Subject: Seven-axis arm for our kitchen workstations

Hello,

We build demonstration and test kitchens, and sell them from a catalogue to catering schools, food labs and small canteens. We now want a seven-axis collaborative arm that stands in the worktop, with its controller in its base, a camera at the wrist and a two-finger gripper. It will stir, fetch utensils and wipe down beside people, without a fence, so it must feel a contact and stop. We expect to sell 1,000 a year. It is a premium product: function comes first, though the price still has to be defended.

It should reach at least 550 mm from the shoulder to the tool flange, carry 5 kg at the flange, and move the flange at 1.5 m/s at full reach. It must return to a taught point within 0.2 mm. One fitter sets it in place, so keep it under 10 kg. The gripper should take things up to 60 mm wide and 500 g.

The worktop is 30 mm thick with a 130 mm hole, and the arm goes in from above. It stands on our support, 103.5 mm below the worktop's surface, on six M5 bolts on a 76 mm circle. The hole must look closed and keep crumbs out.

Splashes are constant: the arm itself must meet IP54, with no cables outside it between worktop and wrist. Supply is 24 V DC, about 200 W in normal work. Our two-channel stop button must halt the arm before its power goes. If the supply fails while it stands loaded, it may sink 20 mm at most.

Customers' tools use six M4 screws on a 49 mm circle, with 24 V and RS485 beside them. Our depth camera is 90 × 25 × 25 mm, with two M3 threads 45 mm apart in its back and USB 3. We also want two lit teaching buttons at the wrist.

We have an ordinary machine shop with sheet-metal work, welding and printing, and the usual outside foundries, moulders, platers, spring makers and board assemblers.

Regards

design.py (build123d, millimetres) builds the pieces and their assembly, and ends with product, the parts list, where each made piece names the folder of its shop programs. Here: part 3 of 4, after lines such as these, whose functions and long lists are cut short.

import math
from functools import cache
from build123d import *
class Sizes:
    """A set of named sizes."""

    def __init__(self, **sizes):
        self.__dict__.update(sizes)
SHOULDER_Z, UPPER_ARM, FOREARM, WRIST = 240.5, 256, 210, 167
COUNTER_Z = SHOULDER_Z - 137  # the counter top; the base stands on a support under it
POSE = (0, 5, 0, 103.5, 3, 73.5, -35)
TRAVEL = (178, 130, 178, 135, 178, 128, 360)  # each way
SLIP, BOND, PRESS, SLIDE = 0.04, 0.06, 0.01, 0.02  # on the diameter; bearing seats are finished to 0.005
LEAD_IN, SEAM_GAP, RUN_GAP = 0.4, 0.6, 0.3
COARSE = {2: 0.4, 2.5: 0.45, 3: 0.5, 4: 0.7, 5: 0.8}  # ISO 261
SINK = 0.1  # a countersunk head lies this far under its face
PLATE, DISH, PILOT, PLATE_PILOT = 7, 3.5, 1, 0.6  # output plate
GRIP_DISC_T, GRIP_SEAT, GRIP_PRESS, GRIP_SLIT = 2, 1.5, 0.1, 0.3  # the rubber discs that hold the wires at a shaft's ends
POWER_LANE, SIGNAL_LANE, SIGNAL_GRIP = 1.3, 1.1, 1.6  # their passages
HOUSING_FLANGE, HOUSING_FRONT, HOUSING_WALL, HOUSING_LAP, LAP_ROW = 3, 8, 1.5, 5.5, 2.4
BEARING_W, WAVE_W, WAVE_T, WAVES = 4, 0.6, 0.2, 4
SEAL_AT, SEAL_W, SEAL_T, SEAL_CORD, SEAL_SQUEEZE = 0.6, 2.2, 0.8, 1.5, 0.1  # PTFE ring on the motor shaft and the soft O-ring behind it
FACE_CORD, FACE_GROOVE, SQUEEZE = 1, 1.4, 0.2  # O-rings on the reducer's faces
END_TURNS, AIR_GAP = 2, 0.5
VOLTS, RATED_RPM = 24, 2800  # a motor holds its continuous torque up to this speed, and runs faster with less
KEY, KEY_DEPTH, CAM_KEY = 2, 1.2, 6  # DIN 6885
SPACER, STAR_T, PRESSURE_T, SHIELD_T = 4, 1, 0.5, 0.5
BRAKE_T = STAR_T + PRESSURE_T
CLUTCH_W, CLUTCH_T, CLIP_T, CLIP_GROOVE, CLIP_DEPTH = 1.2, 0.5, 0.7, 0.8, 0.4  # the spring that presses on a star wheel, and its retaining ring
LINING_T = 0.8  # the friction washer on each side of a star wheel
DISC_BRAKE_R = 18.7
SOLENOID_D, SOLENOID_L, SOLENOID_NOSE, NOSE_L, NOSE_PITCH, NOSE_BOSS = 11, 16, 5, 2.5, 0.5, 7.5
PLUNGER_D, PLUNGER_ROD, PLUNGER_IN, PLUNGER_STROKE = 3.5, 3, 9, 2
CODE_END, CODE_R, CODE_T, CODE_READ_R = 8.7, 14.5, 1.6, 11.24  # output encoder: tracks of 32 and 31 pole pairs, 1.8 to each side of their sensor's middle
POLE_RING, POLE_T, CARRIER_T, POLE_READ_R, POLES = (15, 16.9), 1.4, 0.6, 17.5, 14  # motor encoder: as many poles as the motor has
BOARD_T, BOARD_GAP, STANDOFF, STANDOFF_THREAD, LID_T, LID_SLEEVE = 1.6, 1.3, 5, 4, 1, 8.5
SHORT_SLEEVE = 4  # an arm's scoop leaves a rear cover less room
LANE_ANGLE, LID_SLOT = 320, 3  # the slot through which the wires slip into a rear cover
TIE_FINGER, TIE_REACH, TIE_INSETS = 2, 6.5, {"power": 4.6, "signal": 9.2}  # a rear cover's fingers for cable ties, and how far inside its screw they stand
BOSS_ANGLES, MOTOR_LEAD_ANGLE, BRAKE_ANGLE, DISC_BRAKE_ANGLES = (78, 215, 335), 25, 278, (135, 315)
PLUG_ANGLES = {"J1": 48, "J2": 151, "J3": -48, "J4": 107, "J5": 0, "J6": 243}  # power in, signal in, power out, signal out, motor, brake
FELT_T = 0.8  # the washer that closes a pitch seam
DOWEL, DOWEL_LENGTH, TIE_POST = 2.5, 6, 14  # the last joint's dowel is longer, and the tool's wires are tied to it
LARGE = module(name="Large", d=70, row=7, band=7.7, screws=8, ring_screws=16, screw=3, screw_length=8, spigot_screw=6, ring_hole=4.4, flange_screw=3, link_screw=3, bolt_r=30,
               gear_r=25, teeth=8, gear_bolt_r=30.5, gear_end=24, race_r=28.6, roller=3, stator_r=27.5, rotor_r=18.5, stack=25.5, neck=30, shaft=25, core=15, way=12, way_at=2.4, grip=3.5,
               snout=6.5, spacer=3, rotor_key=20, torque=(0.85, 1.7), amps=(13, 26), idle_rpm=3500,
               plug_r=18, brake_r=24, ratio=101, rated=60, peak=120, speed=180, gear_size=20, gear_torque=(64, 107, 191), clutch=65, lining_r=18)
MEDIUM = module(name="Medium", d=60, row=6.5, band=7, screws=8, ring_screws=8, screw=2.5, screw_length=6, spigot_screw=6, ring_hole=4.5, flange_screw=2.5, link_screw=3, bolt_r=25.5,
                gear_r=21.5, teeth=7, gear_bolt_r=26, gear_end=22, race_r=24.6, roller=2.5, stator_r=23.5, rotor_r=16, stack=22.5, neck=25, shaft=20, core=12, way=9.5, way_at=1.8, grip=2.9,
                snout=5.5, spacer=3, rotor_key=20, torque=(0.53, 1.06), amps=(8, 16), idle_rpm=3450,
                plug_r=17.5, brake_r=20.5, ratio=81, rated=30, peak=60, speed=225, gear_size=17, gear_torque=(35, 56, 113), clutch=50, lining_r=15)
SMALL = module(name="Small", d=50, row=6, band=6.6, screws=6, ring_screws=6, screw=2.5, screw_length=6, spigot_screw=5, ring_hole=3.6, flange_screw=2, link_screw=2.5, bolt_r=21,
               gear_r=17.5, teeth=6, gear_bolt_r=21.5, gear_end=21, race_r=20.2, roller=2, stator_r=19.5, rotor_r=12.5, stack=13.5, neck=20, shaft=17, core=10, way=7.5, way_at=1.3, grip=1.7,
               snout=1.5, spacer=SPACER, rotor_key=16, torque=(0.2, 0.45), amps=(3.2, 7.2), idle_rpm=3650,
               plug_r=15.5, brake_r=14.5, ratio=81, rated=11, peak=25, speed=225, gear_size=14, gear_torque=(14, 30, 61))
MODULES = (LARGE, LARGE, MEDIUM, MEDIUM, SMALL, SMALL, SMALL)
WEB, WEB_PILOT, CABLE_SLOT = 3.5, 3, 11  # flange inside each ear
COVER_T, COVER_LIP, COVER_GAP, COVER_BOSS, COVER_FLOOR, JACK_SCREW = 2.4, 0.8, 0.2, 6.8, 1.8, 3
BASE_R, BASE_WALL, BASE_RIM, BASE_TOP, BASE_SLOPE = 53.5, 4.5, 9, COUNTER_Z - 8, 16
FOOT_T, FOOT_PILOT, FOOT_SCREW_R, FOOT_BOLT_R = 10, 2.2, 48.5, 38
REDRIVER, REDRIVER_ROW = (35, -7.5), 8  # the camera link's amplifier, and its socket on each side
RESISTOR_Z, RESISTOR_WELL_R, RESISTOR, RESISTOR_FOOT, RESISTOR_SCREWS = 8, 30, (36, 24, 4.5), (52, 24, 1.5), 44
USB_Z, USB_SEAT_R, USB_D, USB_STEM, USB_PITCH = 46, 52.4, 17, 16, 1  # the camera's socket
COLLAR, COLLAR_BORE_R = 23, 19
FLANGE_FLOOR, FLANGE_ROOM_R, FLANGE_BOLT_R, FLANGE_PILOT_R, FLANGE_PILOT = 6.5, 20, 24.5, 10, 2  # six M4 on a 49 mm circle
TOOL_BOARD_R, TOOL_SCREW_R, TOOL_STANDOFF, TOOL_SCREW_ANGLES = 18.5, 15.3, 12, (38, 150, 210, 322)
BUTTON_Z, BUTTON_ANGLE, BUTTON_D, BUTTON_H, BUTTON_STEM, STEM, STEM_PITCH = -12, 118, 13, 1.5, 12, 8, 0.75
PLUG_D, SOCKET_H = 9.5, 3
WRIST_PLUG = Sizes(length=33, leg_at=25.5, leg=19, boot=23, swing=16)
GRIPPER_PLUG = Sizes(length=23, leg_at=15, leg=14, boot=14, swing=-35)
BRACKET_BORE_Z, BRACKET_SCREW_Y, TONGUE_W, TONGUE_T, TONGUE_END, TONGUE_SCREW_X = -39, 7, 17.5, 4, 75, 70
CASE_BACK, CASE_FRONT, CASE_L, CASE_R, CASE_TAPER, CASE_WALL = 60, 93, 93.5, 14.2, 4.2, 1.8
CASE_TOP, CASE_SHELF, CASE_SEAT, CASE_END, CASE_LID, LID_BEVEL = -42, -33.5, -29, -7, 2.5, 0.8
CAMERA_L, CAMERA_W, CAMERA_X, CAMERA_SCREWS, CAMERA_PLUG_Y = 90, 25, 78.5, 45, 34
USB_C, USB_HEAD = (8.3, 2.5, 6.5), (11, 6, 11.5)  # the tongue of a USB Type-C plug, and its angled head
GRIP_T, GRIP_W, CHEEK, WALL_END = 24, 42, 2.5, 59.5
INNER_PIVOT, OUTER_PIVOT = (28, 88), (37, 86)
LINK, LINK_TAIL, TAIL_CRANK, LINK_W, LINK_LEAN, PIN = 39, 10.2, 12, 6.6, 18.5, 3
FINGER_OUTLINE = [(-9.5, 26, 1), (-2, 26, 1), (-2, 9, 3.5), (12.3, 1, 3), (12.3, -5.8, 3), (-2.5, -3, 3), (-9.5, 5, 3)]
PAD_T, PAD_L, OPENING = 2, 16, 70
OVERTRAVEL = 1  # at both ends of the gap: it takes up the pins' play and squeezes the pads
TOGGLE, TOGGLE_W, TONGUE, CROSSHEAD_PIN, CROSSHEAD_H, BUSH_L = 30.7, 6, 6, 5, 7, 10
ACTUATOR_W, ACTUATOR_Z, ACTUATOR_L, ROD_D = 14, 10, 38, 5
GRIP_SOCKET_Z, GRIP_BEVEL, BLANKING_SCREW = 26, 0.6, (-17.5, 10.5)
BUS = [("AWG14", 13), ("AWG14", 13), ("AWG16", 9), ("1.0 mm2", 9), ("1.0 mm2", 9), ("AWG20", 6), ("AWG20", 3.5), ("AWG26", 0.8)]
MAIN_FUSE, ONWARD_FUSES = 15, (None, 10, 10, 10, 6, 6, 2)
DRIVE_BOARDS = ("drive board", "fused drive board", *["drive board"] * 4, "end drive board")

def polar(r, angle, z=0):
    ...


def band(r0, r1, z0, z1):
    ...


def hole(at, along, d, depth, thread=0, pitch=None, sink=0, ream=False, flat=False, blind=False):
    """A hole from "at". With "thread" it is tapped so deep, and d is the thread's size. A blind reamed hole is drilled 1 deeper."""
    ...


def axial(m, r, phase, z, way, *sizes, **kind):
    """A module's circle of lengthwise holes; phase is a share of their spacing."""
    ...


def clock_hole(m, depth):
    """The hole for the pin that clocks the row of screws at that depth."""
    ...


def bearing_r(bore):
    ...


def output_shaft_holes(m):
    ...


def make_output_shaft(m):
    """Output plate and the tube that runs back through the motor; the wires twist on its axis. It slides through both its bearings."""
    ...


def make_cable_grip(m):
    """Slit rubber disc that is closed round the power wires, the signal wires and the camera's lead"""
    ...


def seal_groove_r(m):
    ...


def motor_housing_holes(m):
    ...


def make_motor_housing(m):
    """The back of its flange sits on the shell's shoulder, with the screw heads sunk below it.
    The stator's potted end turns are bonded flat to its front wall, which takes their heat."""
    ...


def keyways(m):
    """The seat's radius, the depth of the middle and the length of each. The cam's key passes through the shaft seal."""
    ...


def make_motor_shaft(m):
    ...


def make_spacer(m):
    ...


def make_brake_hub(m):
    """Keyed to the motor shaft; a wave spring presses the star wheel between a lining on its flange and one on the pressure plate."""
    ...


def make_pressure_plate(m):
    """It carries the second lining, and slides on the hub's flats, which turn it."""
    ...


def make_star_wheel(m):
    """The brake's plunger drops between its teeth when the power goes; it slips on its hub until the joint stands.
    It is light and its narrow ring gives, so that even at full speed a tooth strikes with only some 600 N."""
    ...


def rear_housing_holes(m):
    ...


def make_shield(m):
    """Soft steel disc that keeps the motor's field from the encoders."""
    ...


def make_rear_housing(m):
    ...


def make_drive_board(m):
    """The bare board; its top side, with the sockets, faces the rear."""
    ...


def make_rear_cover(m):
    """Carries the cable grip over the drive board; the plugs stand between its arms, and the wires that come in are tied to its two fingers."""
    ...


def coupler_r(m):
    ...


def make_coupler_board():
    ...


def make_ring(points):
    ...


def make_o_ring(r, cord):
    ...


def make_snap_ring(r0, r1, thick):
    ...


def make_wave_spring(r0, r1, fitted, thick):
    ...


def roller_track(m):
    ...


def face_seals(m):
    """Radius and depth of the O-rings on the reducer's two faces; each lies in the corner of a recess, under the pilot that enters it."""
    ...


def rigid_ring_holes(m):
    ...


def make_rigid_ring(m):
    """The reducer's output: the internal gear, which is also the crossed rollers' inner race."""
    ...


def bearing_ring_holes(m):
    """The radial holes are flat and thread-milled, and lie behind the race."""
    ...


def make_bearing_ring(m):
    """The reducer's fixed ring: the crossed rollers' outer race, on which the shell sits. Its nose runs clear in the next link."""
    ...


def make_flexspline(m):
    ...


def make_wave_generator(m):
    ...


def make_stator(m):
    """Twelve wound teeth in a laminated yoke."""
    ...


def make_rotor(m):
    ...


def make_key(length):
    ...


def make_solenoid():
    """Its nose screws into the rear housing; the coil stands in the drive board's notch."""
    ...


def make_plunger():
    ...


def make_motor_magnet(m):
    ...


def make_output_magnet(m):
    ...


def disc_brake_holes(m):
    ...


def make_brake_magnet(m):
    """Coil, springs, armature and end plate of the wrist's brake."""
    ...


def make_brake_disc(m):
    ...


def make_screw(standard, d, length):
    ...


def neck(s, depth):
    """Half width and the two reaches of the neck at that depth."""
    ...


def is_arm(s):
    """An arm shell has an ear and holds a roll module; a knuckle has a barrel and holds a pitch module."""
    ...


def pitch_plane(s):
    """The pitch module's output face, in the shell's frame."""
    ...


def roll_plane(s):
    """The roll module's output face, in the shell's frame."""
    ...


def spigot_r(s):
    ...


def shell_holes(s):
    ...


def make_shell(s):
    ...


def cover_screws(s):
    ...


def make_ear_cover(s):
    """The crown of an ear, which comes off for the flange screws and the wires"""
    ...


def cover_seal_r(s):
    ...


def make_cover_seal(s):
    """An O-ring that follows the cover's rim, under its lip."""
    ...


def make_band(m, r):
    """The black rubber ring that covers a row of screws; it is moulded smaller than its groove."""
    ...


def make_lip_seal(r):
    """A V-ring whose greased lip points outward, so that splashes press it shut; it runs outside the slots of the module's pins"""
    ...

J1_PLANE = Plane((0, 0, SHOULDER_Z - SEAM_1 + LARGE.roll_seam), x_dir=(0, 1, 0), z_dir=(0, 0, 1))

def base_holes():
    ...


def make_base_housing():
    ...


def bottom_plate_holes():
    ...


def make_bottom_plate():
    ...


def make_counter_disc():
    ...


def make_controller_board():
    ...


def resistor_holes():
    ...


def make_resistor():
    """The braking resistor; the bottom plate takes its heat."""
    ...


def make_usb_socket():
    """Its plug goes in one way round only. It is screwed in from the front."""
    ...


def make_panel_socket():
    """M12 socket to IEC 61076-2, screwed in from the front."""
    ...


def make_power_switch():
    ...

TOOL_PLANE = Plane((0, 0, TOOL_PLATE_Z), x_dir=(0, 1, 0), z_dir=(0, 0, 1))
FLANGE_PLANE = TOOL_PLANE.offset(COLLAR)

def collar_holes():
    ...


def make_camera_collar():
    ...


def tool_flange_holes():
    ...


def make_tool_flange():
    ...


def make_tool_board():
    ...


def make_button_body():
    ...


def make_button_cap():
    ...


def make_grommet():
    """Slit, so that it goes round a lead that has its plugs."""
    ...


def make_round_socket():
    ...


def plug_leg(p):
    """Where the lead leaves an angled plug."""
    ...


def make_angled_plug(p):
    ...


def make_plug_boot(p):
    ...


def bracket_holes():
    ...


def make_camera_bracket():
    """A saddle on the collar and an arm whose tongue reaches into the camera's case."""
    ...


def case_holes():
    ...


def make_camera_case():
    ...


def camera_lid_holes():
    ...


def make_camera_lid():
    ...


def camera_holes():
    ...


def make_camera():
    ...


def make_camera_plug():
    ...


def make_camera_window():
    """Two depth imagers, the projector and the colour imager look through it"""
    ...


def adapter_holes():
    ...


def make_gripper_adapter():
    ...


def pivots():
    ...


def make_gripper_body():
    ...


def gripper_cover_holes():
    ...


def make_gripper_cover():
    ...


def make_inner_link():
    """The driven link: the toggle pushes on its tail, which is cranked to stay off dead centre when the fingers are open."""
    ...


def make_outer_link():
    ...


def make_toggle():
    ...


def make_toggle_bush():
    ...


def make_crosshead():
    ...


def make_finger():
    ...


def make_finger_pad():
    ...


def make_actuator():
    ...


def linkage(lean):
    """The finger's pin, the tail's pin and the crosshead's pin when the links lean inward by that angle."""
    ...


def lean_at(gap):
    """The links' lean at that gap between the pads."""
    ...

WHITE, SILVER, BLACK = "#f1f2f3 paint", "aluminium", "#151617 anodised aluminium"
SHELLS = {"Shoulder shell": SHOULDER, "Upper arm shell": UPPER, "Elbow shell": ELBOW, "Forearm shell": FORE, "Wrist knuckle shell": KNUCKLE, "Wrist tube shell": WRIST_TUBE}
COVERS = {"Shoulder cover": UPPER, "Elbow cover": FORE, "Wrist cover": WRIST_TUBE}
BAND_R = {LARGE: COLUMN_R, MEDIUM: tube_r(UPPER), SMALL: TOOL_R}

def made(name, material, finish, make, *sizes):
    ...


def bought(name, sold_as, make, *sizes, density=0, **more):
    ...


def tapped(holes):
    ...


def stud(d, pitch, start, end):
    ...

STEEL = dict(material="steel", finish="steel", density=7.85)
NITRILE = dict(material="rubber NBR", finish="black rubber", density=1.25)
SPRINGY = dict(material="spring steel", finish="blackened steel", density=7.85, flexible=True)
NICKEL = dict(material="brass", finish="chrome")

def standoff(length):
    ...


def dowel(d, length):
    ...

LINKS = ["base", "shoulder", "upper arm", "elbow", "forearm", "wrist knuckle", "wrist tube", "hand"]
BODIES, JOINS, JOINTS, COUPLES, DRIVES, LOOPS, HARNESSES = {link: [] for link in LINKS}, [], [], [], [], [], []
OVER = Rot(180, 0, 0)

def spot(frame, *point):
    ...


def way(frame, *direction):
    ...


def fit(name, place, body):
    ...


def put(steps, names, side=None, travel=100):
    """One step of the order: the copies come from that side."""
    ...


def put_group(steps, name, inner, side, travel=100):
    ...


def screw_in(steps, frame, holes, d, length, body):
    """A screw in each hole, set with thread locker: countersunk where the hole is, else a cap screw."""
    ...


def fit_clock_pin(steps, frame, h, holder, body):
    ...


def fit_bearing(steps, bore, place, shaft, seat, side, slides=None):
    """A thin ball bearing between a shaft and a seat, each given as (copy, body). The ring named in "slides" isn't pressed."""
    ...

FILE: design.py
def fit_module(order, n, frame, output):
    """Builds joint module n aside: frame is its housing's place, output its output plate's."""
    m, joint = MODULES[n - 1], f"J{n}"
    fixed, moving, rotor = LINKS[n - 1], LINKS[n], f"J{n} rotor"
    front, rear, side = way(frame, 0, 0, 1), way(frame, 0, 0, -1), way(frame, 1, 0, 0)
    at = lambda depth: frame * Pos(0, 0, -depth)
    own = lambda name, material, make, finish=SILVER: made(f"{m.name} {name}", material, finish, make, m)
    buy = lambda name, *sizes, **more: bought(f"{m.name} {name}", *sizes, **more)
    motor = (f"frameless brushless motor {2 * m.stator_r:g}x{m.stack}, {POLES} poles, {VOLTS} V {m.amps[0]} A, {m.torque[0]} N m continuous at {RATED_RPM} rpm, "
             f"{m.idle_rpm} rpm without load, peak {m.torque[1]} N m at {m.amps[1]} A")
    gear = (f"strain wave reducer size {m.gear_size}, {m.ratio - 1}:1, high-torque hat type with sealed crossed roller bearing, "
            "{} N m without end, {} repeated peak, {} momentary".format(*m.gear_torque))  # its two rings are turned and drilled to order
    housing = fit(own("motor housing", "aluminium 6061-T6", make_motor_housing), frame, fixed)
    shaft = fit(own("motor shaft", "aluminium 7075-T6", make_motor_shaft), frame, rotor)
    back = fit(own("rear housing", "aluminium 6061-T6", make_rear_housing), frame, fixed)
    plate = fit(own("output shaft", "aluminium 7075-T6", make_output_shaft), output, moving)
    steps, spindle, lid = [], [], []
    axis = {"type": "hinge", "on": fixed, "at": spot(frame, 0, 0, roller_track(m)[0][1]), "axis": front}
    JOINTS.extend([{"name": joint, **axis, "moves": moving, "range": [-TRAVEL[n - 1] - POSE[n - 1], TRAVEL[n - 1] - POSE[n - 1]]}, {"name": rotor, **axis, "moves": rotor}])

    # The rotor on its shaft
    put(spindle, shaft)
    put(spindle, [fit(bought(f"Key 2x{length}", f"parallel key DIN 6885 A 2x2x{length}", make_key, length, **STEEL), at(depth) * Pos(r - KEY_DEPTH, 0, 0), rotor)
                  for r, depth, length in keyways(m)], side, 10)
    magnets = put(spindle, fit(buy("rotor", motor, make_rotor, m, material="steel", finish="dark grey steel", density=7.6), at(m.rotor_at), rotor), rear)
    if m is SMALL:
        put(spindle, fit(own("spacer", "aluminium 6061-T6", make_spacer), at(m.rotor_at + m.stack), rotor), rear)
    else:  # the star wheel slips at 87 N m on a large joint and 45 N m on a medium one, with linings of friction 0.4
        wheel, seat = f"{joint} star wheel", at(m.star_at + BRAKE_T + LINING_T + CLUTCH_W)
        lining = buy("friction washer", f"steel-backed friction washer {2 * m.hub_r + 0.2:g}x{2 * m.lining_r}x{LINING_T}", make_ring, band(m.hub_r + 0.1, m.lining_r, 0, LINING_T),
                     material="phenolic laminate", finish="brown plastic", density=4.9)
        hub = put(spindle, fit(own("brake hub", "brass C360", make_brake_hub, "brass"), at(m.rotor_at + m.stack), rotor), rear)
        JOINS.append([put(spindle, fit(lining, at(m.star_at), rotor), rear), hub, "glue"])
        star = put(spindle, fit(own("star wheel", "spring steel", make_star_wheel, "blackened steel"), at(m.star_at + STAR_T), wheel), rear)
        washer = put(spindle, fit(lining, at(m.star_at + STAR_T + LINING_T), rotor), rear)
        presser = put(spindle, fit(own("pressure plate", "spring steel", make_pressure_plate, "blackened steel"), at(m.star_at + BRAKE_T + LINING_T), rotor), rear)
        JOINS.append([washer, presser, "glue"])
        put(spindle, fit(buy("brake spring", f"wave spring washer for a {2 * m.hub_r:g} mm shaft, {m.clutch} N at {CLUTCH_W} mm, 2.2 mm free", make_wave_spring,
                             m.hub_r + 0.1, m.hub_r + 2.2, CLUTCH_W, CLUTCH_T, **SPRINGY), seat, rotor), rear)
        JOINS.append([put(spindle, fit(buy("brake ring", f"external snap ring for a {2 * m.hub_r:g} mm shaft", make_snap_ring, m.hub_r - CLIP_DEPTH, m.hub_r + 1.5, CLIP_T, **SPRINGY),
                                       seat * Rot(0, 0, 10), rotor), rear), hub, "snap"])
        JOINTS.append({"name": wheel, "type": "hinge", "on": rotor, "moves": wheel, "at": spot(frame, 0, 0, -m.star_at), "axis": front, "holds_by": [washer, star]})
    fit_bearing(spindle, m.core, at(PLATE + PILOT + BEARING_W), (plate, moving), (shaft, rotor), front, slides="inner")
    fit_bearing(spindle, m.core, at(m.shaft_end), (plate, moving), (shaft, rotor), rear, slides="inner")

    # The rear housing with its bearing, shield and brake
    put(lid, back)
    put(lid, fit(buy("wave washer", f"bearing preload wave washer for a {2 * bearing_r(m.shaft):g} mm bore, 1.4 mm free", make_wave_spring,
                     bearing_r(m.shaft) - 1.4, bearing_r(m.shaft) - 0.1, WAVE_W, WAVE_T, **SPRINGY), at(m.rear + BEARING_W + WAVE_W), fixed), front)
    fit_bearing(lid, m.shaft, at(m.rear + BEARING_W), (shaft, rotor), (back, fixed), front, slides="outer")
    shield = put(lid, fit(own("magnetic shield", "electrical steel M400-50A", make_shield, "steel"), at(m.rear), fixed), front)
    if m is SMALL:
        sold_as = "spring-applied disc brake 37 mm, 24 V 3 W, 0.3 N m"
        brake = fit(buy("brake magnet", sold_as, make_brake_magnet, m, threads=tapped(disc_brake_holes(m)), **STEEL), at(m.rear), fixed)
        put(lid, [brake, fit(buy("brake disc", sold_as, make_brake_disc, m, **STEEL), at(m.rear), rotor)], front)
        screw_in(lid, frame, rear_housing_holes(m).brake, 2, 8, fixed)
    else:
        JOINS.append([shield, back, "glue"])

    # The motor
    put(steps, housing)
    middle = m.snap_at + SEAL_AT + SEAL_W / 2
    put(steps, fit(buy("seal O-ring", f"O-ring {m.neck + 1:g}x{SEAL_CORD} NBR, 60 Shore A", make_o_ring, (m.track_r + SEAL_T + seal_groove_r(m)) / 2, SEAL_CORD, **NITRILE), at(middle), fixed), front)
    put(steps, fit(buy("shaft seal", f"PTFE glide ring for a {m.neck} mm shaft", make_ring, band(m.track_r + PRESS, m.track_r + SEAL_T, 0.05 - SEAL_W / 2, SEAL_W / 2 - 0.05),
                       material="PTFE", finish="white plastic", density=2.2, flexible=True), at(middle), fixed), front)
    clip = put(steps, fit(buy("snap ring", f"internal snap ring for a {2 * seal_groove_r(m):g} mm bore", make_snap_ring, m.neck / 2 + 0.5, seal_groove_r(m) + CLIP_DEPTH, 0.5, **SPRINGY),
                          at(m.snap_at + 0.05), fixed), front)
    JOINS.append([clip, housing, "snap"])
    fit_bearing(steps, m.neck, at(m.front), (shaft, rotor), (housing, fixed), rear)
    stator = put(steps, fit(buy("stator", motor, make_stator, m, material="steel", finish="copper", density=6.8), at(m.front), fixed), rear)
    order += [{"group": rotor, "steps": spindle}, {"group": f"{joint} rear housing", "steps": lid}]
    put(steps, "@" + rotor, rear)
    put(steps, f"@{joint} rear housing", rear)
    screw_in(steps, frame, motor_housing_holes(m).lap, 2, 6, fixed)

    # The reducer and the output shaft
    seals = [fit(buy(name, f"O-ring {2 * r - FACE_CORD:g}x{FACE_CORD} NBR", make_o_ring, r, FACE_CORD, **NITRILE), at(depth), body)
             for name, (r, depth), body in zip(("output O-ring", "housing O-ring"), face_seals(m), (moving, fixed))]
    hat = fit(buy("flexspline", gear, make_flexspline, m, **STEEL), frame, fixed)
    cam = fit(buy("wave generator", gear, make_wave_generator, m, **STEEL), frame, rotor)
    ring = fit(buy("rigid ring", gear, make_rigid_ring, m, threads=tapped(rigid_ring_holes(m)), **STEEL), output, moving)
    put(steps, seals[1], front)
    race = fit(buy("bearing ring", gear, make_bearing_ring, m, threads=tapped(bearing_ring_holes(m)), **STEEL), frame, fixed)
    put(steps, [race, hat, cam, ring, fit(buy("crossed rollers", gear, make_ring, roller_track(m), **STEEL), frame, fixed)], front)
    fit_clock_pin(steps, frame, clock_hole(m, m.ring_row), race, fixed)
    screw_in(steps, frame, axial(m, m.flange_bolt_r, 1 / 3, -m.gear_end - HOUSING_FLANGE, 1, m.flange_screw, 8), m.flange_screw, 8, fixed)
    put(steps, seals[0], front)
    put(steps, plate, front)
    screw_in(steps, output, output_shaft_holes(m).ring, m.screw, 6, moving)
    disc, lanes = own("cable grip", "rubber NBR", make_cable_grip, "black rubber"), Rot(0, 0, LANE_ANGLE)
    mouth = coupler = post = None
    if n == len(MODULES):
        post = put(steps, fit(dowel(DOWEL, TIE_POST), output * Pos(polar(m.dowel_r, m.step / 2, -DOWEL_LENGTH / 2)), moving), front)
        JOINS.append([post, plate, "press"])
    if n % 2:
        fit_clock_pin(steps, output, clock_hole(m, PLATE / 2), plate, moving)
    else:
        mouth = put(steps, fit(disc, output * Pos(0, 0, -DISH - GRIP_SEAT) * lanes, moving), front)
        coupler = put(steps, fit(made("Coupler board", "FR4", "green plastic", make_coupler_board), output * Pos(coupler_r(m), 0, -DISH), moving), front)
        JOINS.extend([[mouth, plate, "press"], [coupler, plate, "glue"]])

    # The encoders, the drive board, a pin brake's solenoid and the cover
    rings = [put(steps, fit(buy(name, sold_as, make, m, material="steel", finish="dark grey steel", density=7), at(m.rear), body), rear) for name, sold_as, make, body in (
        ("motor magnet", f"encoder disc {2 * POLE_RING[1]:g}x{m.shaft}, sintered NdFeB ring of {POLES} axial poles on steel", make_motor_magnet, rotor),
        ("output magnet", f"nonius encoder disc {2 * CODE_R:g}x{m.core}, 32 and 31 pole pairs of 1.28 mm on steel", make_output_magnet, moving))]
    board = put(steps, fit(own(DRIVE_BOARDS[n - 1], "FR4", make_drive_board, "green plastic"), at(m.board_at) * OVER, fixed), rear)
    screw_in(steps, frame, [hole(polar(m.boss_r, BOSS_ANGLES[2], -m.board_at - BOARD_T), (0, 0, 1), 2, 4)], 2, 4, fixed)
    if m is not SMALL:
        sold_as = f"tubular pull solenoid {SOLENOID_D}x{SOLENOID_L}, 24 V 2 W, with sprung push rod {PLUNGER_D} mm, hardened to 52 HRC, {PLUNGER_STROKE} mm stroke, nose M{SOLENOID_NOSE}x{NOSE_PITCH}"
        place, lock = at(m.board_at) * Rot(0, 0, BRAKE_ANGLE) * Pos(m.brake_r, 0), f"{joint} brake"
        brake = fit(bought("Brake solenoid", sold_as, make_solenoid, threads=stud(SOLENOID_NOSE, NOSE_PITCH, 0, NOSE_L), **STEEL), place, fixed)
        unit = put(steps, [brake, fit(bought("Brake plunger", sold_as, make_plunger, **STEEL), place, lock)], rear)
        JOINTS.append({"name": lock, "type": "slide", "on": fixed, "moves": lock, "at": spot(place, 0, 0, 0), "axis": front, "range": [0, PLUNGER_STROKE], "holds_by": unit})
    name, rise, length = ("Short cover sleeve", SHORT_SLEEVE, 10) if n % 2 and n > 1 else ("Cover sleeve", LID_SLEEVE, 14)
    sleeve = bought(name, f"brass spacer sleeve 2.2x4x{rise}", make_ring, band(1.1, 2, 0, rise), material="brass", finish="brass", density=8.5)
    top = m.board_at + BOARD_T + rise + LID_T
    put(steps, [fit(sleeve, frame * Pos(polar(m.boss_r, a, LID_T - top)), fixed) for a in BOSS_ANGLES[:2]], rear)
    cover = put(steps, fit(own("rear cover", "aluminium 5052-H32", make_rear_cover), at(top), fixed), rear)
    screw_in(steps, frame, [hole(polar(m.boss_r, a, -top), (0, 0, 1), 2, length) for a in BOSS_ANGLES[:2]], 2, length, fixed)
    grip = put(steps, fit(disc, at(top + GRIP_DISC_T) * lanes, fixed), rear)

    order.append({"group": joint, "steps": steps})
    put(order, "@" + joint, front, 110)
    JOINS.extend([[stator, housing, "glue"], [cam, shaft, "glue"], [rings[0], shaft, "glue"], [rings[1], plate, "glue"], [grip, cover, "glue"]])
    COUPLES.append({"follows": rotor, "drive": joint, "ratio": m.ratio, "between": [cam, ring], "unit": True})
    DRIVES.append({"joint": joint, "by": [stator, magnets], "rated": m.rated, "peak": m.peak, "speed": m.speed, "brake": True})
    return Sizes(n=n, m=m, frame=frame, output=output, board=board, cover=cover, top=top, grip=grip, mouth=mouth, coupler=coupler, post=post, plate=plate, stator=stator, brake=brake)


def fit_band(steps, m, frame, depth, body):
    put(steps, fit(made(f"{m.name} band", "silicone", "#101012 rubber", make_band, m, BAND_R[m]), frame * Pos(0, 0, -depth), body), way(frame, 0, 0, 1), 25)


def fit_sealed(order, copy, j, travel):
    """A shell takes its lip seal, and goes with it onto a roll module's output plate."""
    m, out, steps = j.m, way(j.frame, 0, 0, 1), []
    put(steps, copy)
    seal = fit(made(f"{m.name} lip seal", "rubber NBR", "#8a8c8f rubber", make_lip_seal, BAND_R[m]), j.output * Pos(0, 0, -m.roll_seam), LINKS[j.n])
    JOINS.append([put(steps, seal, way(j.frame, 0, 0, -1), 10), copy, "press"])
    put_group(order, f"sealed {LINKS[j.n]}", steps, out, travel)


def fit_base(order):
    """The housing with its sockets and J1, and the controller on the bottom plate, which is plugged in before it is shut."""
    foot, up, down, tray = Location(), [0, 0, 1], [0, 0, -1], []
    put(order, fit(made("Base housing", "aluminium A356", WHITE, make_base_housing), foot, "base"))
    thread = dict(threads=stud(16, 1.5, 0, -10), **NICKEL)
    names = [bought("Power switch", "latching push switch 16 mm, 24 V 2 A, IP65, with leads", make_power_switch, grams=14, **thread),
             bought("Network socket", "M12 X-coded panel socket, 8 poles, for Ethernet, with leads", make_panel_socket, grams=16, **thread),
             bought("Supply socket", "M12 L-coded panel socket 24 V 16 A with leads", make_panel_socket, grams=18, **thread),
             bought("Stop socket", "M12 A-coded panel socket, 4 poles, for the two-channel stop button, with leads", make_panel_socket, grams=16, **thread)]
    places = [Plane(h.at, z_dir=-h.along).location for h in base_holes().panel]
    sockets = put(order, [fit(name, place, "base") for name, place in zip(names, places)], [0, 1, 0], 30)
    usb = Plane((USB_SEAT_R, 0, USB_Z), x_dir=(0, 1, 0), z_dir=(1, 0, 0)).location
    put(order, fit(bought("Camera socket", f"USB 3 Micro-B panel socket, IP67, stem M{USB_STEM}x{USB_PITCH}, with lead", make_usb_socket, grams=8,
                          threads=stud(USB_STEM, USB_PITCH, 0, -8), **NICKEL), usb, "base"), [1, 0, 0], 30)
    put(order, fit(made("Counter disc", "stainless steel 304", "stainless steel", make_counter_disc), Pos(0, 0, COUNTER_Z), "base"), up)
    first = fit_module(order, 1, J1_PLANE.location, J1_PLANE.location * Rot(0, 0, POSE[0]))
    screw_in(order, foot, base_holes().roll, LARGE.screw, LARGE.screw_length, "base")
    fit_band(order, LARGE, J1_PLANE.location, LARGE.ring_row, "base")
    put(tray, fit(made("Bottom plate", "aluminium 6061-T6", SILVER, make_bottom_plate), foot, "base"))
    pilot, rise = BASE_R - BASE_RIM, FACE_CORD * (1 - SQUEEZE) / 2
    put(tray, fit(bought("Base O-ring", f"O-ring {2 * pilot - 1:g}x{FACE_CORD} NBR", make_o_ring, pilot + rise, FACE_CORD, **NITRILE), Pos(0, 0, FOOT_T + rise), "base"), up)
    well = Pos(0, 0, RESISTOR_Z)
    put(tray, fit(bought("Braking resistor", "flat thick-film braking resistor 2.7 ohm, 100 W on a heat sink, with leads", make_resistor, material="aluminium", finish=SILVER, density=2.7), well, "base"), up)
    screw_in(tray, well, resistor_holes(), 3, 6, "base")
    posts = [h.at + (0, 0, STANDOFF) for h in bottom_plate_holes().board]
    put(tray, [fit(standoff(STANDOFF), foot * Pos(h.at), "base") for h in bottom_plate_holes().board], up)
    frame = foot * Pos(0, 0, posts[0].Z)
    board = put(tray, fit(made("Controller board", "FR4", "green plastic", make_controller_board), frame, "base"), up)
    screw_in(tray, foot, [hole(p + (0, 0, BOARD_T), down, 2, 5) for p in posts], 2, 5, "base")
    put_group(order, "controller", tray, down)
    screw_in(order, foot, bottom_plate_holes().rim, 4, 10, "base")
    return Sizes(board=board, frame=frame, sockets=sockets, places=places, usb=usb, first=first)


def fit_arm(order, first):
    """Modules and shells in turn, from the base outward. Gives the modules and the tool's frame."""
    frame = Pos(0, 0, SHOULDER_Z) * Rot(0, 0, POSE[0])
    joints = [first]
    for n, (name, s) in enumerate(SHELLS.items(), 1):
        last, holes, link = joints[-1], shell_holes(s), LINKS[n]
        last.shell, last.link = s, frame
        shell = fit(made(name, "aluminium A356", WHITE, make_shell, s), frame, link)
        if is_arm(s):
            pin = put(order, fit(dowel(DOWEL, DOWEL_LENGTH), last.output * Pos(polar(s.pitch.dowel_r, s.pitch.step / 2, -DOWEL_LENGTH / 2)), link), way(last.frame, 0, 0, 1))
            JOINS.append([pin, last.plate, "press"])
            put(order, shell, way(last.frame, 0, 0, 1), 40)
            screw_in(order, frame, holes.link, s.pitch.link_screw, 10, link)
            seat = frame * roll_plane(s).location
            after = frame * OVER * Pos(0, 0, (UPPER_ARM, FOREARM, WRIST)[n // 2 - 1]) * Rot(0, 0, POSE[n])
            joints.append(fit_module(order, n + 1, seat, seat * Rot(0, 0, POSE[n])))
            screw_in(order, frame, holes.roll, s.roll.screw, s.roll.screw_length + 2 * (s.roll is MEDIUM), link)
            fit_band(order, s.roll, seat, s.roll.ring_row, link)
            cover, lid = list(COVERS)[n // 2 - 1], []
            cap = put(lid, fit(made(cover, "ABS", WHITE, make_ear_cover, s), last.output, link))
            seal = fit(bought(f"{cover} O-ring", f"O-ring {2 * cover_seal_r(s) - 3:.0f}x{FACE_CORD} NBR", make_cover_seal, s, **NITRILE), last.output, link)
            JOINS.append([put(lid, seal, way(last.frame, 0, 0, -1), 20), cap, "press"])
            put_group(order, cover.lower(), lid, way(last.frame, 0, 0, 1), 30)
            screw_in(order, last.output, [hole(p + (0, 0, WEB + COVER_FLOOR), (0, 0, -1), 2, 5) for p in cover_screws(s)], 2, 5, link)
        else:
            fit_sealed(order, shell, last, 40)
            screw_in(order, frame, holes.roll, s.roll.screw, s.roll.screw_length + 2, link)
            fit_band(order, s.roll, last.output, PLATE / 2, link)
            seat, after = frame * pitch_plane(s).location, frame * Rot(0, POSE[n], 0) * OVER
            joints.append(fit_module(order, n + 1, seat, seat * Rot(0, 0, POSE[n])))
            screw_in(order, frame, holes.spigot, s.pitch.screw, s.pitch.spigot_screw, link)
            bore, rim = spigot_r(s) + 0.05, s.r - 0.5
            felt = bought(f"{s.pitch.name} seam felt", f"oiled felt washer {2 * bore:g}x{2 * rim:g}x{FELT_T}", make_ring, band(bore, rim, -FELT_T / 2, FELT_T / 2), material="felt", finish="dark grey felt", density=0.4)
            put(order, fit(felt, seat * Pos(0, 0, SEAM_GAP / 2 - s.pitch.pitch_seam), link), way(seat, 0, 0, 1), 40)
        frame = after
    return joints, frame

def fit_wrist(order, tool, last):
    """Collar, camera, flange with its board, buttons and socket."""
    out, back, m, cup = way(tool, 0, 0, 1), way(tool, 0, 0, -1), SMALL, []
    fit_sealed(order, fit(made("Camera collar", "aluminium 6061-T6", SILVER, make_camera_collar), tool, "hand"), last, 30)
    screw_in(order, tool, collar_holes().roll, m.screw, m.screw_length + 2, "hand")
    fit_band(order, m, tool * TOOL_PLANE.location, PLATE / 2, "hand")
    sleeve = bought("Camera grommet", "slit rubber cable sleeve 5.4x2x5", make_grommet, **NITRILE)
    JOINS.append([put(order, fit(sleeve, tool * Plane((COLLAR_BORE_R + 3, 0, BRACKET_BORE_Z), z_dir=(1, 0, 0)).location, "hand"), way(tool, 1, 0, 0), 20), "Camera collar-1", "press"])
    put(order, fit(made("Camera bracket", "aluminium 6061-T6", SILVER, make_camera_bracket), tool, "hand"), way(tool, 1, 0, 0), 30)
    screw_in(order, tool, bracket_holes().collar, 2.5, 12, "hand")
    put(order, fit(made("Camera case", "aluminium 6061-T6", SILVER, make_camera_case), tool, "hand"), out, 30)
    screw_in(order, tool, bracket_holes().case, 3, 6, "hand")
    sold_as, place = "stereo depth camera 90x25x25, USB, 5 V 2 W", tool * Pos(CAMERA_X, 0, CASE_SEAT)
    put(order, [fit(bought("Camera", sold_as, make_camera, material="aluminium", finish=SILVER, grams=71, threads=tapped(camera_holes())), place, "hand"),
                fit(bought("Camera window", sold_as, make_camera_window, material="glass", finish="black plastic", grams=4), place, "hand")], out, 40)
    screw_in(order, tool, case_holes().camera, 3, 6, "hand")
    plug = bought("Camera plug", "angled USB-C plug for USB 3, with a 56 k resistor on CC, solder pads and a snap-on shell", make_camera_plug, material="PVC", finish="black plastic", grams=1.5)
    JOINS.append([put(order, fit(plug, place * Pos(0, CAMERA_PLUG_Y, 0), "hand"), back, 25), "Camera-1", "press"])  # the socket's spring detents hold it

    put(cup, fit(made("Tool flange", "aluminium 7075-T6", SILVER, make_tool_flange), tool, "hand"))
    ports = [tool * Plane(h.at, x_dir=(0, 0, 1), z_dir=-h.along).location for h in tool_flange_holes().ports]
    for colour, finish, place in zip(("Blue", "Green"), ("#1e8cff plastic", "#22b45a plastic"), ports):
        sold_as = f"lit push button, {colour.lower()}, 24 V 0.1 A, IP65, stem M8x0.75, with leads"
        put(cup, [fit(bought(f"{colour} button", sold_as, make_button_body, material="aluminium", finish=SILVER, grams=4, threads=stud(STEM, STEM_PITCH, 0, -BUTTON_STEM)), place, "hand"),
                  fit(bought(f"{colour} button cap", sold_as, make_button_cap, material="PC", finish=finish, grams=0.2), place, "hand")], way(place, 0, 0, 1), 20)
    put(cup, fit(round_socket(), ports[2], "hand"), way(ports[2], 0, 0, 1), 20)
    put(cup, [fit(standoff(TOOL_STANDOFF), tool * Pos(h.at) * OVER, "hand") for h in tool_flange_holes().board], back)
    frame = tool * Pos(0, 0, -FLANGE_FLOOR - TOOL_STANDOFF) * OVER
    board = put(cup, fit(made("Tool board", "FR4", "green plastic", make_tool_board), frame, "hand"), back)
    screw_in(cup, tool, [hole(h.at - (0, 0, TOOL_STANDOFF + BOARD_T), (0, 0, 1), 2, 5) for h in tool_flange_holes().board], 2, 5, "hand")
    put_group(order, "flange", cup, out, 40)
    screw_in(order, tool, tool_flange_holes().roll, m.screw, m.screw_length + 2, "hand")
    fit_band(order, m, tool * FLANGE_PLANE.location, PLATE / 2, "hand")
    lid = tool * Pos(0, 0, CASE_TOP - CASE_LID)
    put(order, fit(made("Camera lid", "aluminium 5052-H32", "#3a3b3f anodised aluminium", make_camera_lid), lid, "hand"), back, 15)
    screw_in(order, lid, camera_lid_holes(), 2, 6, "hand")
    return Sizes(board=board, frame=frame, ports=ports)


def round_socket():
    return bought("Tool socket", "push-pull panel socket, 24 V 2 A, stem M8x0.75, with leads", make_round_socket, grams=4, threads=stud(STEM, STEM_PITCH, 0, -6), **NICKEL)


def fit_gripper(order, tool, wrist_port):
    """The actuator pushes a crosshead; two toggles spread the tails of the inner links, which close the fingers."""
    flat, out, steps = tool * Plane.YZ.location, way(tool, 0, 0, 1), []
    under, (tip, tail, cross) = way(flat, 0, 0, -1), linkage(LINK_LEAN)
    black = lambda name, make: made(name, "aluminium 6061-T6", BLACK, make)
    sold_as = "micro linear servo actuator with controller, 24 V 0.7 A, RS485, 16 mm stroke, 180 N, self-locking"
    nose = flat * Plane((0, cross.Y - CROSSHEAD_H / 2, 0), z_dir=(0, 1, 0)).location
    case = fit(bought("Gripper actuator", sold_as, make_actuator, material="aluminium", finish="dark grey plastic", grams=28), flat, "hand")
    rod = fit(bought("Actuator rod", sold_as, make_ring, [(0, -28), (ROD_D / 2, -28), (ROD_D / 2, 0), (1.5, 0), (1.5, 6), (0, 6)], threads=stud(3, COARSE[3], 0, 6), **STEEL), nose, "crosshead")
    links = []
    put(links, [case, rod])
    put(links, fit(made("Crosshead", "brass C360", "brass", make_crosshead), flat * Pos(0, cross.Y), "crosshead"), out, 20)
    travel = [linkage(lean_at(gap))[2].Y - cross.Y for gap in (OPENING + OVERTRAVEL, -OVERTRAVEL)]
    JOINTS.append({"name": "grip", "type": "slide", "on": "hand", "moves": "crosshead", "at": spot(nose, 0, 0, 0), "axis": out, "range": [round(v, 2) for v in travel]})
    # The actuator's force limit follows its position: all it has when wide open, for 15 N at each pad, falling to 50 N when shut, for 20 N.
    # It has no brake of its own: its lead screw locks itself
    DRIVES.append({"joint": "grip", "by": [case, rod], "rated": 180, "peak": 200, "speed": 12, "brake": True})
    offset = Vector(OUTER_PIVOT) - Vector(INNER_PIVOT)
    for side, frame in (("far", flat), ("near", flat * Rot(0, 180, 0))):
        inner, outer, toggle, finger = (f"{side} {part}" for part in ("inner link", "outer link", "toggle", "finger"))
        hinge = lambda at: {"at": spot(frame, at), "axis": way(frame, 0, 0, 1)}

        def pin(at, holder, body):
            JOINS.append([put(links, fit(dowel(PIN, 18), frame * Pos(at.X, at.Y, -9), body), under, 30), holder, "press"])

        strut = put(links, fit(black("Toggle", make_toggle), frame * Pos(cross) * Rot(0, 0, math.degrees(math.atan2(tail.Y - cross.Y, tail.X - cross.X))), toggle), way(frame, 1, 0, 0), 30)
        pin(cross, strut, toggle)
        put(links, fit(black("Inner link", make_inner_link), frame * Pos(INNER_PIVOT) * Rot(0, 0, 90 + LINK_LEAN), inner), way(frame, 1, 0, 0), 30)
        put(links, fit(made("Toggle bush", "brass C360", "brass", make_toggle_bush), frame * Pos(tail), toggle), way(frame, 1, 0, 0), 30)
        pin(tail, strut, toggle)
        jaw = put(links, fit(black("Finger", make_finger), frame * Pos(tip), finger), out, 40)
        pin(tip, jaw, finger)
        put(links, fit(black("Outer link", make_outer_link), frame * Pos(OUTER_PIVOT) * Rot(0, 0, 90 + LINK_LEAN), outer), way(frame, 1, 0, 0), 30)
        pin(tip + offset, jaw, finger)
        face = frame * Plane(tip + (FINGER_OUTLINE[0][0], FINGER_OUTLINE[0][1] - 1 - PAD_L / 2), x_dir=(0, 0, 1), z_dir=(-1, 0, 0)).location
        JOINS.append([put(links, fit(made("Finger pad", "rubber NBR", "black rubber", make_finger_pad), face, finger), out, 30), jaw, "glue"])
        JOINTS.extend({"name": moves, "type": "hinge", "on": on, "moves": moves, **hinge(at)}
                      for moves, on, at in ((inner, "hand", INNER_PIVOT), (outer, "hand", OUTER_PIVOT), (toggle, "crosshead", cross), (finger, inner, tip)))
        LOOPS.extend([{"between": [toggle, inner], **hinge(tail)}, {"between": [finger, outer], **hinge(tip + offset)}])
    order.append({"group": "linkage", "steps": links})
    body = put(steps, fit(black("Gripper body", make_gripper_body), flat, "hand"))
    port = tool * Plane((0, GRIP_W / 2, GRIP_SOCKET_Z), x_dir=(0, 0, 1), z_dir=(0, 1, 0)).location
    put(steps, fit(round_socket(), port, "hand"), way(port, 0, 0, 1), 20)
    blank = bought("Blanking screw", "ISO10642 M2x4", make_screw, "ISO10642", 2, 4, finish="zinc steel")  # it closes a spare mounting hole
    put(steps, fit(blank, flat * Pos(*BLANKING_SCREW, GRIP_T / 2 - SINK), "hand"), way(flat, 0, 0, 1), 16)
    put(steps, "@linkage", under, 40)
    JOINS.extend([name, body, "press"] for name in put(steps, [fit(dowel(PIN, GRIP_T), flat * Pos(x, y, -GRIP_T / 2), "hand") for x, y in pivots()], under, 40))
    put(steps, fit(black("Gripper cover", make_gripper_cover), flat, "hand"), under, 20)
    screw_in(steps, flat, gripper_cover_holes().cover, 2.5, 8, "hand")

    put(order, fit(made("Gripper adapter", "aluminium 6061-T6", SILVER, make_gripper_adapter), tool, "hand"), out, 20)
    screw_in(order, tool, adapter_holes().flange, 4, 8, "hand")
    put_group(order, "gripper", steps, out, 20)
    screw_in(order, tool, adapter_holes().tab, 3, 16, "hand")
    legs = []
    for k, (name, p, socket) in enumerate((("Wrist", WRIST_PLUG, wrist_port), ("Gripper", GRIPPER_PLUG, port)), 1):
        place, sold_as = socket * Pos(0, 0, SOCKET_H) * Rot(0, 0, p.swing), f"angled push-pull plug {p.length} mm with bend relief"
        plug = put(order, [fit(bought(f"{name} plug", sold_as, make_angled_plug, p, grams=14, **NICKEL), place, "hand"),
                           fit(bought(f"{name} plug boot", sold_as, make_plug_boot, p, **NITRILE), place, "hand")], way(place, 0, 0, 1), 15)
        JOINS.append([plug[0], f"Tool socket-{k}", "press"])  # it latches, and lets go when its sleeve is pulled
        legs.append(place * plug_leg(p).location * Pos(0, 0, p.leg + p.boot))
    return Sizes(port=port, legs=legs, travel=travel)


# ======================================================================
# Wiring. Free lengths are in mm
# ======================================================================
MOTOR_WIRE = {LARGE: "1.5 mm2", MEDIUM: "AWG18", SMALL: "AWG22"}
# From each board to the grip behind its shaft, from there through the joint to the first hold that turns with it, and on to the next board.
# A roll module is plugged in outside its tube; the slack is then drawn back and laid in a turn under the ear's cover.
BUS_LENGTHS = {"power": [(35, 230, 64), (19, 82, 206), (32, 225, 62), (28, 78, 185), (31, 190, 60), (27, 73, 165), (26, 110, 78)],
               "signal": [(27, 224, 46), (27, 82, 216), (28, 221, 48), (27, 78, 190), (29, 191, 46), (26, 73, 175), (27, 108, 76)]}
FEED_LENGTHS, PANEL_LENGTHS, RESISTOR_LENGTH = {"power": 125, "signal": 135}, (100, 100, 90, 100), 55
MOTOR_LENGTHS, BRAKE_LENGTHS = {LARGE: 50, MEDIUM: 57, SMALL: 60}, {LARGE: 22, MEDIUM: 20, SMALL: 39}
CAMERA_LENGTHS, CAMERA_PORT_LENGTH = [(110, 228, 82, 32), (144, 223, 78, 30), (124, 192, 73, 28), (104, 165, 85)], 95  # from hold to hold
PORT_LENGTH, ACTUATOR_LENGTH, TOOL_LEAD_LENGTH = 75, 7, 73
SOLDER_CUP = 2.1  # the largest wire, in mm2, that is soldered into the large boards' plugs
MICRO_COAX_D = 0.33
# The poles of the camera leads' slim plugs, which pass every bore on their way; TX is what the camera sends
COAX_POLES = ["VBUS"] * 4 + ["GND", "USB_TXN", "USB_TXP", "GND", "USB_RXN", "USB_RXP", "GND", "USB_DN", "USB_DP", "GND"]
HOST_POLES = [net + "_HOST" * ("X" in net) for net in COAX_POLES]
COAX_COLOURS = ["red"] * 4 + ["black", "blue", "yellow", "black", "violet", "orange", "black", "white", "green", "black"]
MICRO_B_PINS = ["1"] * 4 + ["8", "6", "7", "8", "9", "10", "5", "2", "3", "5"]
TYPE_C_PINS = ["A4", "A9", "B4", "B9", "A1", "A3", "A2", "A12", "B10", "B11", "B1", "A7", "A6", "B12"]
SUPPLY_PINS = (3, 1)  # M12 L-coded, IEC 61076-2-111: 0 V on pin 3, +24 V on pin 1


def socket_on(board, ref, **more):
    return {"board": board, "ref": ref, "fitted_in_place": True, "keyed": "label", **more}


def leads_of(copy, frame, at, out):
    return {"on": copy, "by": "lead", "at": spot(frame, at), "out": way(frame, out)}


def harness(name, after, start, end, run, wires, holds=None, pins=(1, 2, 3, 4)):
    """One run between two ends; each wire is (net, size and colour, amps), from the start's pins to the end's pin 1, 2 and so on."""
    HARNESSES.append({"name": name, "after": after, "ends": {"a": start, "b": end}, "holds": holds or {}, "runs": [{"via": ["a", *run, "b"], "cover": "twisted"}],
                      "wires": [[net, f"a.{pins[k]}", f"b.{k + 1}", size, amps] for k, (net, size, amps) in enumerate(wires)]})


def fine_wires(nets, size="AWG30", amps=0.05):
    return [(net, f"{size} PTFE flex {colour}", amps) for net, colour in nets]


def bus_wires(kind, hop):
    if kind == "power":
        return fine_wires([("GND", "black"), ("ONWARD>+24V" if hop and ONWARD_FUSES[hop - 1] else "+24V", "red")], *BUS[hop])
    stop = fine_wires([("BRAKE_24V", "orange")], "AWG28", 0.7) + fine_wires([("RUN", "white")])
    return fine_wires([("CANH", "yellow"), ("CANL", "green")]) + stop * (hop < len(MODULES))


def behind(j, *places):
    """Points (radius, angle, height) over a module's drive board."""
    return [spot(j.frame, polar(r, angle, -j.m.board_at - BOARD_T - rise)) for r, angle, rise in places]


def plug_on(j, ref):
    """A plug on a drive board. Under the shoulder's dome, and on the large motors, the wires are soldered to it at right angles."""
    if j.m is not LARGE or ref not in ("J1", "J3", "J5"):
        return socket_on(j.board, ref)
    angled = {"exit": way(j.frame, polar(1, {"J1": 175, "J3": 132, "J5": 45}[ref]))} if j.n == 2 or ref == "J5" else {}
    return socket_on(j.board, ref, mm2=SOLDER_CUP, **angled)


def lane(j, kind, depth, frame=None):
    """Where a lead lies in a module's output shaft."""
    x, y = {"power": (POWER_LANE, 0), "signal": (-j.m.way_at, -SIGNAL_LANE), "camera": (-j.m.way_at, SIGNAL_LANE)}[kind]
    return spot((frame or j.frame) * Rot(0, 0, LANE_ANGLE), x, y, -depth)


def through_shaft(j, kind):
    """Where a lead leaves a roll joint's shaft. The leads lie side by side in the middle of its range, and wind round one another toward its ends."""
    return [] if j.mouth else [lane(j, kind, 0, j.output * Rot(0, 0, 80 if j.post else -50))]


def rear_grip(j, kind):
    return {"by": j.grip, "at": lane(j, kind, j.top + GRIP_DISC_T / 2), "along": way(j.frame, 0, 0, 1)}


def front_grip(j, kind):
    return {"by": j.mouth, "at": lane(j, kind, DISH + GRIP_SEAT - GRIP_DISC_T / 2, j.output), "along": way(j.frame, 0, 0, 1)}


def tie(j, kind):
    """A cable tie on a finger of a pitch module's rear cover; the twist of the roll joint before it ends there."""
    arm, thick = j.frame * Rot(0, 0, BOSS_ANGLES[1]), j.m.way_at if kind == "power" else SIGNAL_GRIP / 2
    return {"tie": j.cover, "at": spot(arm, j.m.boss_r - TIE_INSETS[kind], -0.6 * TIE_REACH, -j.top - thick - 0.1), "along": way(arm, 0, -1, 0)}


def way_along(j, after, kind):
    """From a joint's output plate to the next module's rear."""
    s, m, side = j.shell, after.m, {"power": 1, "signal": -1, "camera": 0}[kind]
    inside = lambda x, depth: spot(j.link, x, (neck(s, depth)[2] - neck(s, depth)[1]) / 2, -depth)
    if is_arm(s):
        r, z = j.m.dish_r - 3 - side, 4 - 2 * side
        slack = [spot(j.output, polar(r * share, side * angle, z)) for share, angle in ((0.6, -110), (1, -60), (1, 0), (1, 60), (1, 120))]
        slack = slack if side else [spot(j.output, polar(r, angle, z)) for angle, z in ((-70, -2), (-120, -1))]
        way_out = slack + [spot(j.output, -x, side * 3, z) for x, z in ((j.m.dish_r, 5), (j.m.r - 3, 0))] + [inside(side * 5, s.r + 8)]
        return way_out + behind(after, *{"power": [(m.plug_r, 48, 24)], "signal": [(m.plug_r + 2, 75, 16), (m.plug_r - 2, 130, 14)], "camera": [(3, 100, 20)]}[kind])
    across = {"power": 6, "signal": 0, "camera": -6}[kind]
    return [inside(across, depth) for depth in (s.r + 20, s.r + 4)] + behind(after, *{
        "power": [(m.case_r + 3, 325, 12), (m.boss_r - 2, BRAKE_ANGLE, 12 if m is SMALL else 17)], "signal": [(m.case_r + 2, 335, 16), (m.plug_r - 4, 290, 15)],
        "camera": [(m.case_r + 2, 45, 13), (m.plug_r + 3, 76, 14), (8, 85, 18)]}[kind])


def wire_arm(base, joints, wrist):
    for kind, side, feed, inlet, outlet in (("power", 1, "J3", "J1", "J3"), ("signal", -1, "J4", "J2", "J4")):
        loop = [[side * 22, -14, 44], [side * 10, -28, 50], [side * 5, -8, 48], [side * 8, 10, 52]]
        cup = {"mm2": SOLDER_CUP} if side > 0 else {}
        harness(f"J1 {kind}", joints[0].grip, socket_on(base.board, feed, **cup), plug_on(joints[0], inlet), [FEED_LENGTHS[kind], *loop], bus_wires(kind, 0))
        for j, after, (bow, twist, onward) in zip(joints, joints[1:] + [wrist], BUS_LENGTHS[kind]):
            m, last = j.m, after is wrist
            run = [bow, *behind(j, (m.plug_r / 2, PLUG_ANGLES[outlet] + (35 if m is SMALL else 15) * (side < 0), 18 if side < 0 or last or j.n == 2 else 26 if m is LARGE else 22)), "grip", twist, *through_shaft(j, kind)]
            if last:  # the wires leave the shaft straight and arch back to the post on the output plate; their slack lies in a turn round it
                start = m.step / 2 + 7 * side
                turning = {"tie": j.post, "at": spot(j.output, polar(m.dowel_r - 0.7, start, 6.5)), "along": way(j.output, 0, 0, -1)}
                slack = [spot(j.output, polar(r, start + side * a, z)) for r, a, z in ((15, 35, 2), (16, 90, 3), (16, 150, 5), (12, 210, 6))]
                run += [*[spot(j.output, polar(r, start, z)) for r, z in ((2, 10), (8, 18))], "turning", onward, *slack]
            elif j.mouth:
                turning = front_grip(j, kind)
                run += ["turning", onward, *way_along(j, after, kind)]
            else:
                turning, r = tie(after, kind), after.m.plug_r
                run += [*way_along(j, after, kind), "turning", onward, *behind(after, *([(r + 1, 150, 17), (r - 1, 100, 21)] if side > 0 else [(r - 6, 130, 12), (r, 105, 15), (r + 2, 135, 17)]))]
            harness(f"Tool {kind}" if last else f"J{after.n} {kind}", j.grip, plug_on(j, outlet), socket_on(wrist.board, inlet) if last else plug_on(after, inlet),
                    run, bus_wires(kind, j.n), {"grip": rear_grip(j, kind), "turning": turning})
    for j in joints:
        m, slot = j.m, j.m.case_r + (0 if j.m is SMALL else 2)
        coils = leads_of(j.stator, j.frame, polar(m.stator_r, MOTOR_LEAD_ANGLE, END_TURNS - m.coils_end), polar(0.5, MOTOR_LEAD_ANGLE, -0.87 if m is SMALL else -0.1))
        harness(f"J{j.n} motor", j.board, coils, plug_on(j, "J5"),
                [MOTOR_LENGTHS[m], *behind(j, (slot, MOTOR_LEAD_ANGLE, -8), (slot, MOTOR_LEAD_ANGLE, 8), ((slot + m.plug_r) / 2, MOTOR_LEAD_ANGLE / 2, 16 if m is LARGE else 21))],
                fine_wires(zip("UVW", ("red", "yellow", "black")), MOTOR_WIRE[m], m.amps[0]))
        if m is SMALL:
            coil = leads_of(j.brake, j.frame, polar(DISC_BRAKE_R, BRAKE_ANGLE, SPACER - m.rear), polar(0.5, BRAKE_ANGLE, -0.87))
            loop = behind(j, (slot, BRAKE_ANGLE, -8), (slot, BRAKE_ANGLE, 3), (m.plug_r + 2, BRAKE_ANGLE - 18, 10))
        else:
            coil = leads_of(j.brake, j.frame, polar(m.brake_r, BRAKE_ANGLE, 2.5 - m.board_at - SOLENOID_L) + polar(SOLENOID_D / 2, 180), (-1, 0, 0))
            loop = []
        harness(f"J{j.n} brake", j.cover, coil, plug_on(j, "J6"), [BRAKE_LENGTHS[m], *loop], fine_wires([("BRAKE_24V", "red"), ("BRAKE", "blue")], "AWG28", 0.13))


def camera_lead(name, after, start, end, run, holds=None, start_pins=None, end_pins=None, nets=COAX_POLES, size="AWG32"):
    """A twisted bundle of micro coaxials and fine wires, as in a gimbal; it is made and tested with its plugs, whose shells take the screens."""
    numbers = [str(k + 1) for k in range(len(nets))]
    poles = list(zip(nets, start_pins or numbers, end_pins or numbers, COAX_COLOURS))
    HARNESSES.append({"name": name, "after": after, "ends": {"a": start, "b": end}, "holds": holds or {}, "runs": [{"via": ["a", *run, "b"], "cover": "twisted"}],
                      "wires": [[net, f"a.{a}", f"b.{b}", f"{size} PTFE flex {colour}", 0.1] for net, a, b, colour in poles if not net.startswith("USB")],
                      "cables": [{"kind": "micro coax AWG40, 45 ohm", "d": MICRO_COAX_D, "from": "a", "to": "b", "cores": [[*pole, 0.02]]} for pole in poles if pole[0].startswith("USB")]})


def wire_camera(base, joints, tool):
    """The USB 3 link: from the base's socket to the controller's redriver, and from there in four leads that part under the ears' covers."""
    slim = lambda board, ref, frame, side: {"board": board, "ref": ref, "keyed": "label", "out": way(frame, 0, 0, 1), "exit": way(frame, 0, side, 0)}
    x, y = REDRIVER
    camera_lead("Camera port", "Camera socket-1", leads_of("Camera socket-1", base.usb, (0, 0, -8), (0, 0, -1)), slim(base.board, "J9", base.frame, 1),
                [CAMERA_PORT_LENGTH, [x - 5, 5, USB_Z + 8], [x, 22, USB_Z], [x + 2, 18, 30]], start_pins=MICRO_B_PINS, nets=HOST_POLES)
    start, lead_in, after = slim(base.board, "J10", base.frame, -1), [[x - 3, y - 20, 28], [18, -28, 46], [2, -8, 48]], joints[0].grip
    for name, roll, pitch, following, lengths in zip(("shoulder", "upper arm", "forearm"), joints[::2], joints[1::2], joints[2::2], CAMERA_LENGTHS):
        run = [lengths[0], *lead_in, "roll", lengths[1], *through_shaft(roll, "camera"), *way_along(roll, pitch, "camera"), "grip", lengths[2], *through_shaft(pitch, "camera"),
               "turning", lengths[3], spot(pitch.output, 0, 6, 2), spot(pitch.output, coupler_r(pitch.m) - 4, 10, -1)]
        camera_lead(f"Camera, {name}", after, start, {**slim(pitch.coupler, "J1", pitch.output, 1), "after": f"@J{pitch.n}"}, run,
                    {"roll": rear_grip(roll, "camera"), "grip": rear_grip(pitch, "camera"), "turning": front_grip(pitch, "camera")}, size="AWG34" if roll.m is SMALL else "AWG32")
        start, lead_in, after = slim(pitch.coupler, "J2", pitch.output, -1), way_along(pitch, following, "camera"), following.grip
    last = joints[-1]
    grommet = {"by": "Camera grommet-1", "at": spot(tool, COLLAR_BORE_R + 5.5, 0, BRACKET_BORE_Z), "along": way(tool, 1, 0, 0)}
    coil = [spot(tool, polar(r, a, BRACKET_BORE_Z + z)) for r, a, z in ((3, 230, 8), (9, 205, 16), (16, 215, 8), (16, 265, 1), (13, 325, 0))]  # a loose loop beyond J7
    in_case = lambda x, y: spot(tool, x, y, BRACKET_BORE_Z + 0.5)
    plug = {"on": "Camera plug-1", "by": "solder", "pitch": 0.6, "row": way(tool, 1, 0, 0), "at": in_case(CAMERA_X, CAMERA_PLUG_Y - USB_HEAD[1] / 2), "out": way(tool, 0, -1, 0)}
    lengths = CAMERA_LENGTHS[-1]
    camera_lead("Camera, wrist", after, start, plug, [lengths[0], *lead_in, "roll", lengths[1], *through_shaft(last, "camera"), *coil, "grommet", lengths[2], in_case(CASE_BACK + 8, 0), in_case(CAMERA_X, 12)],
                {"roll": rear_grip(last, "camera"), "grommet": grommet}, end_pins=TYPE_C_PINS, size="AWG34")
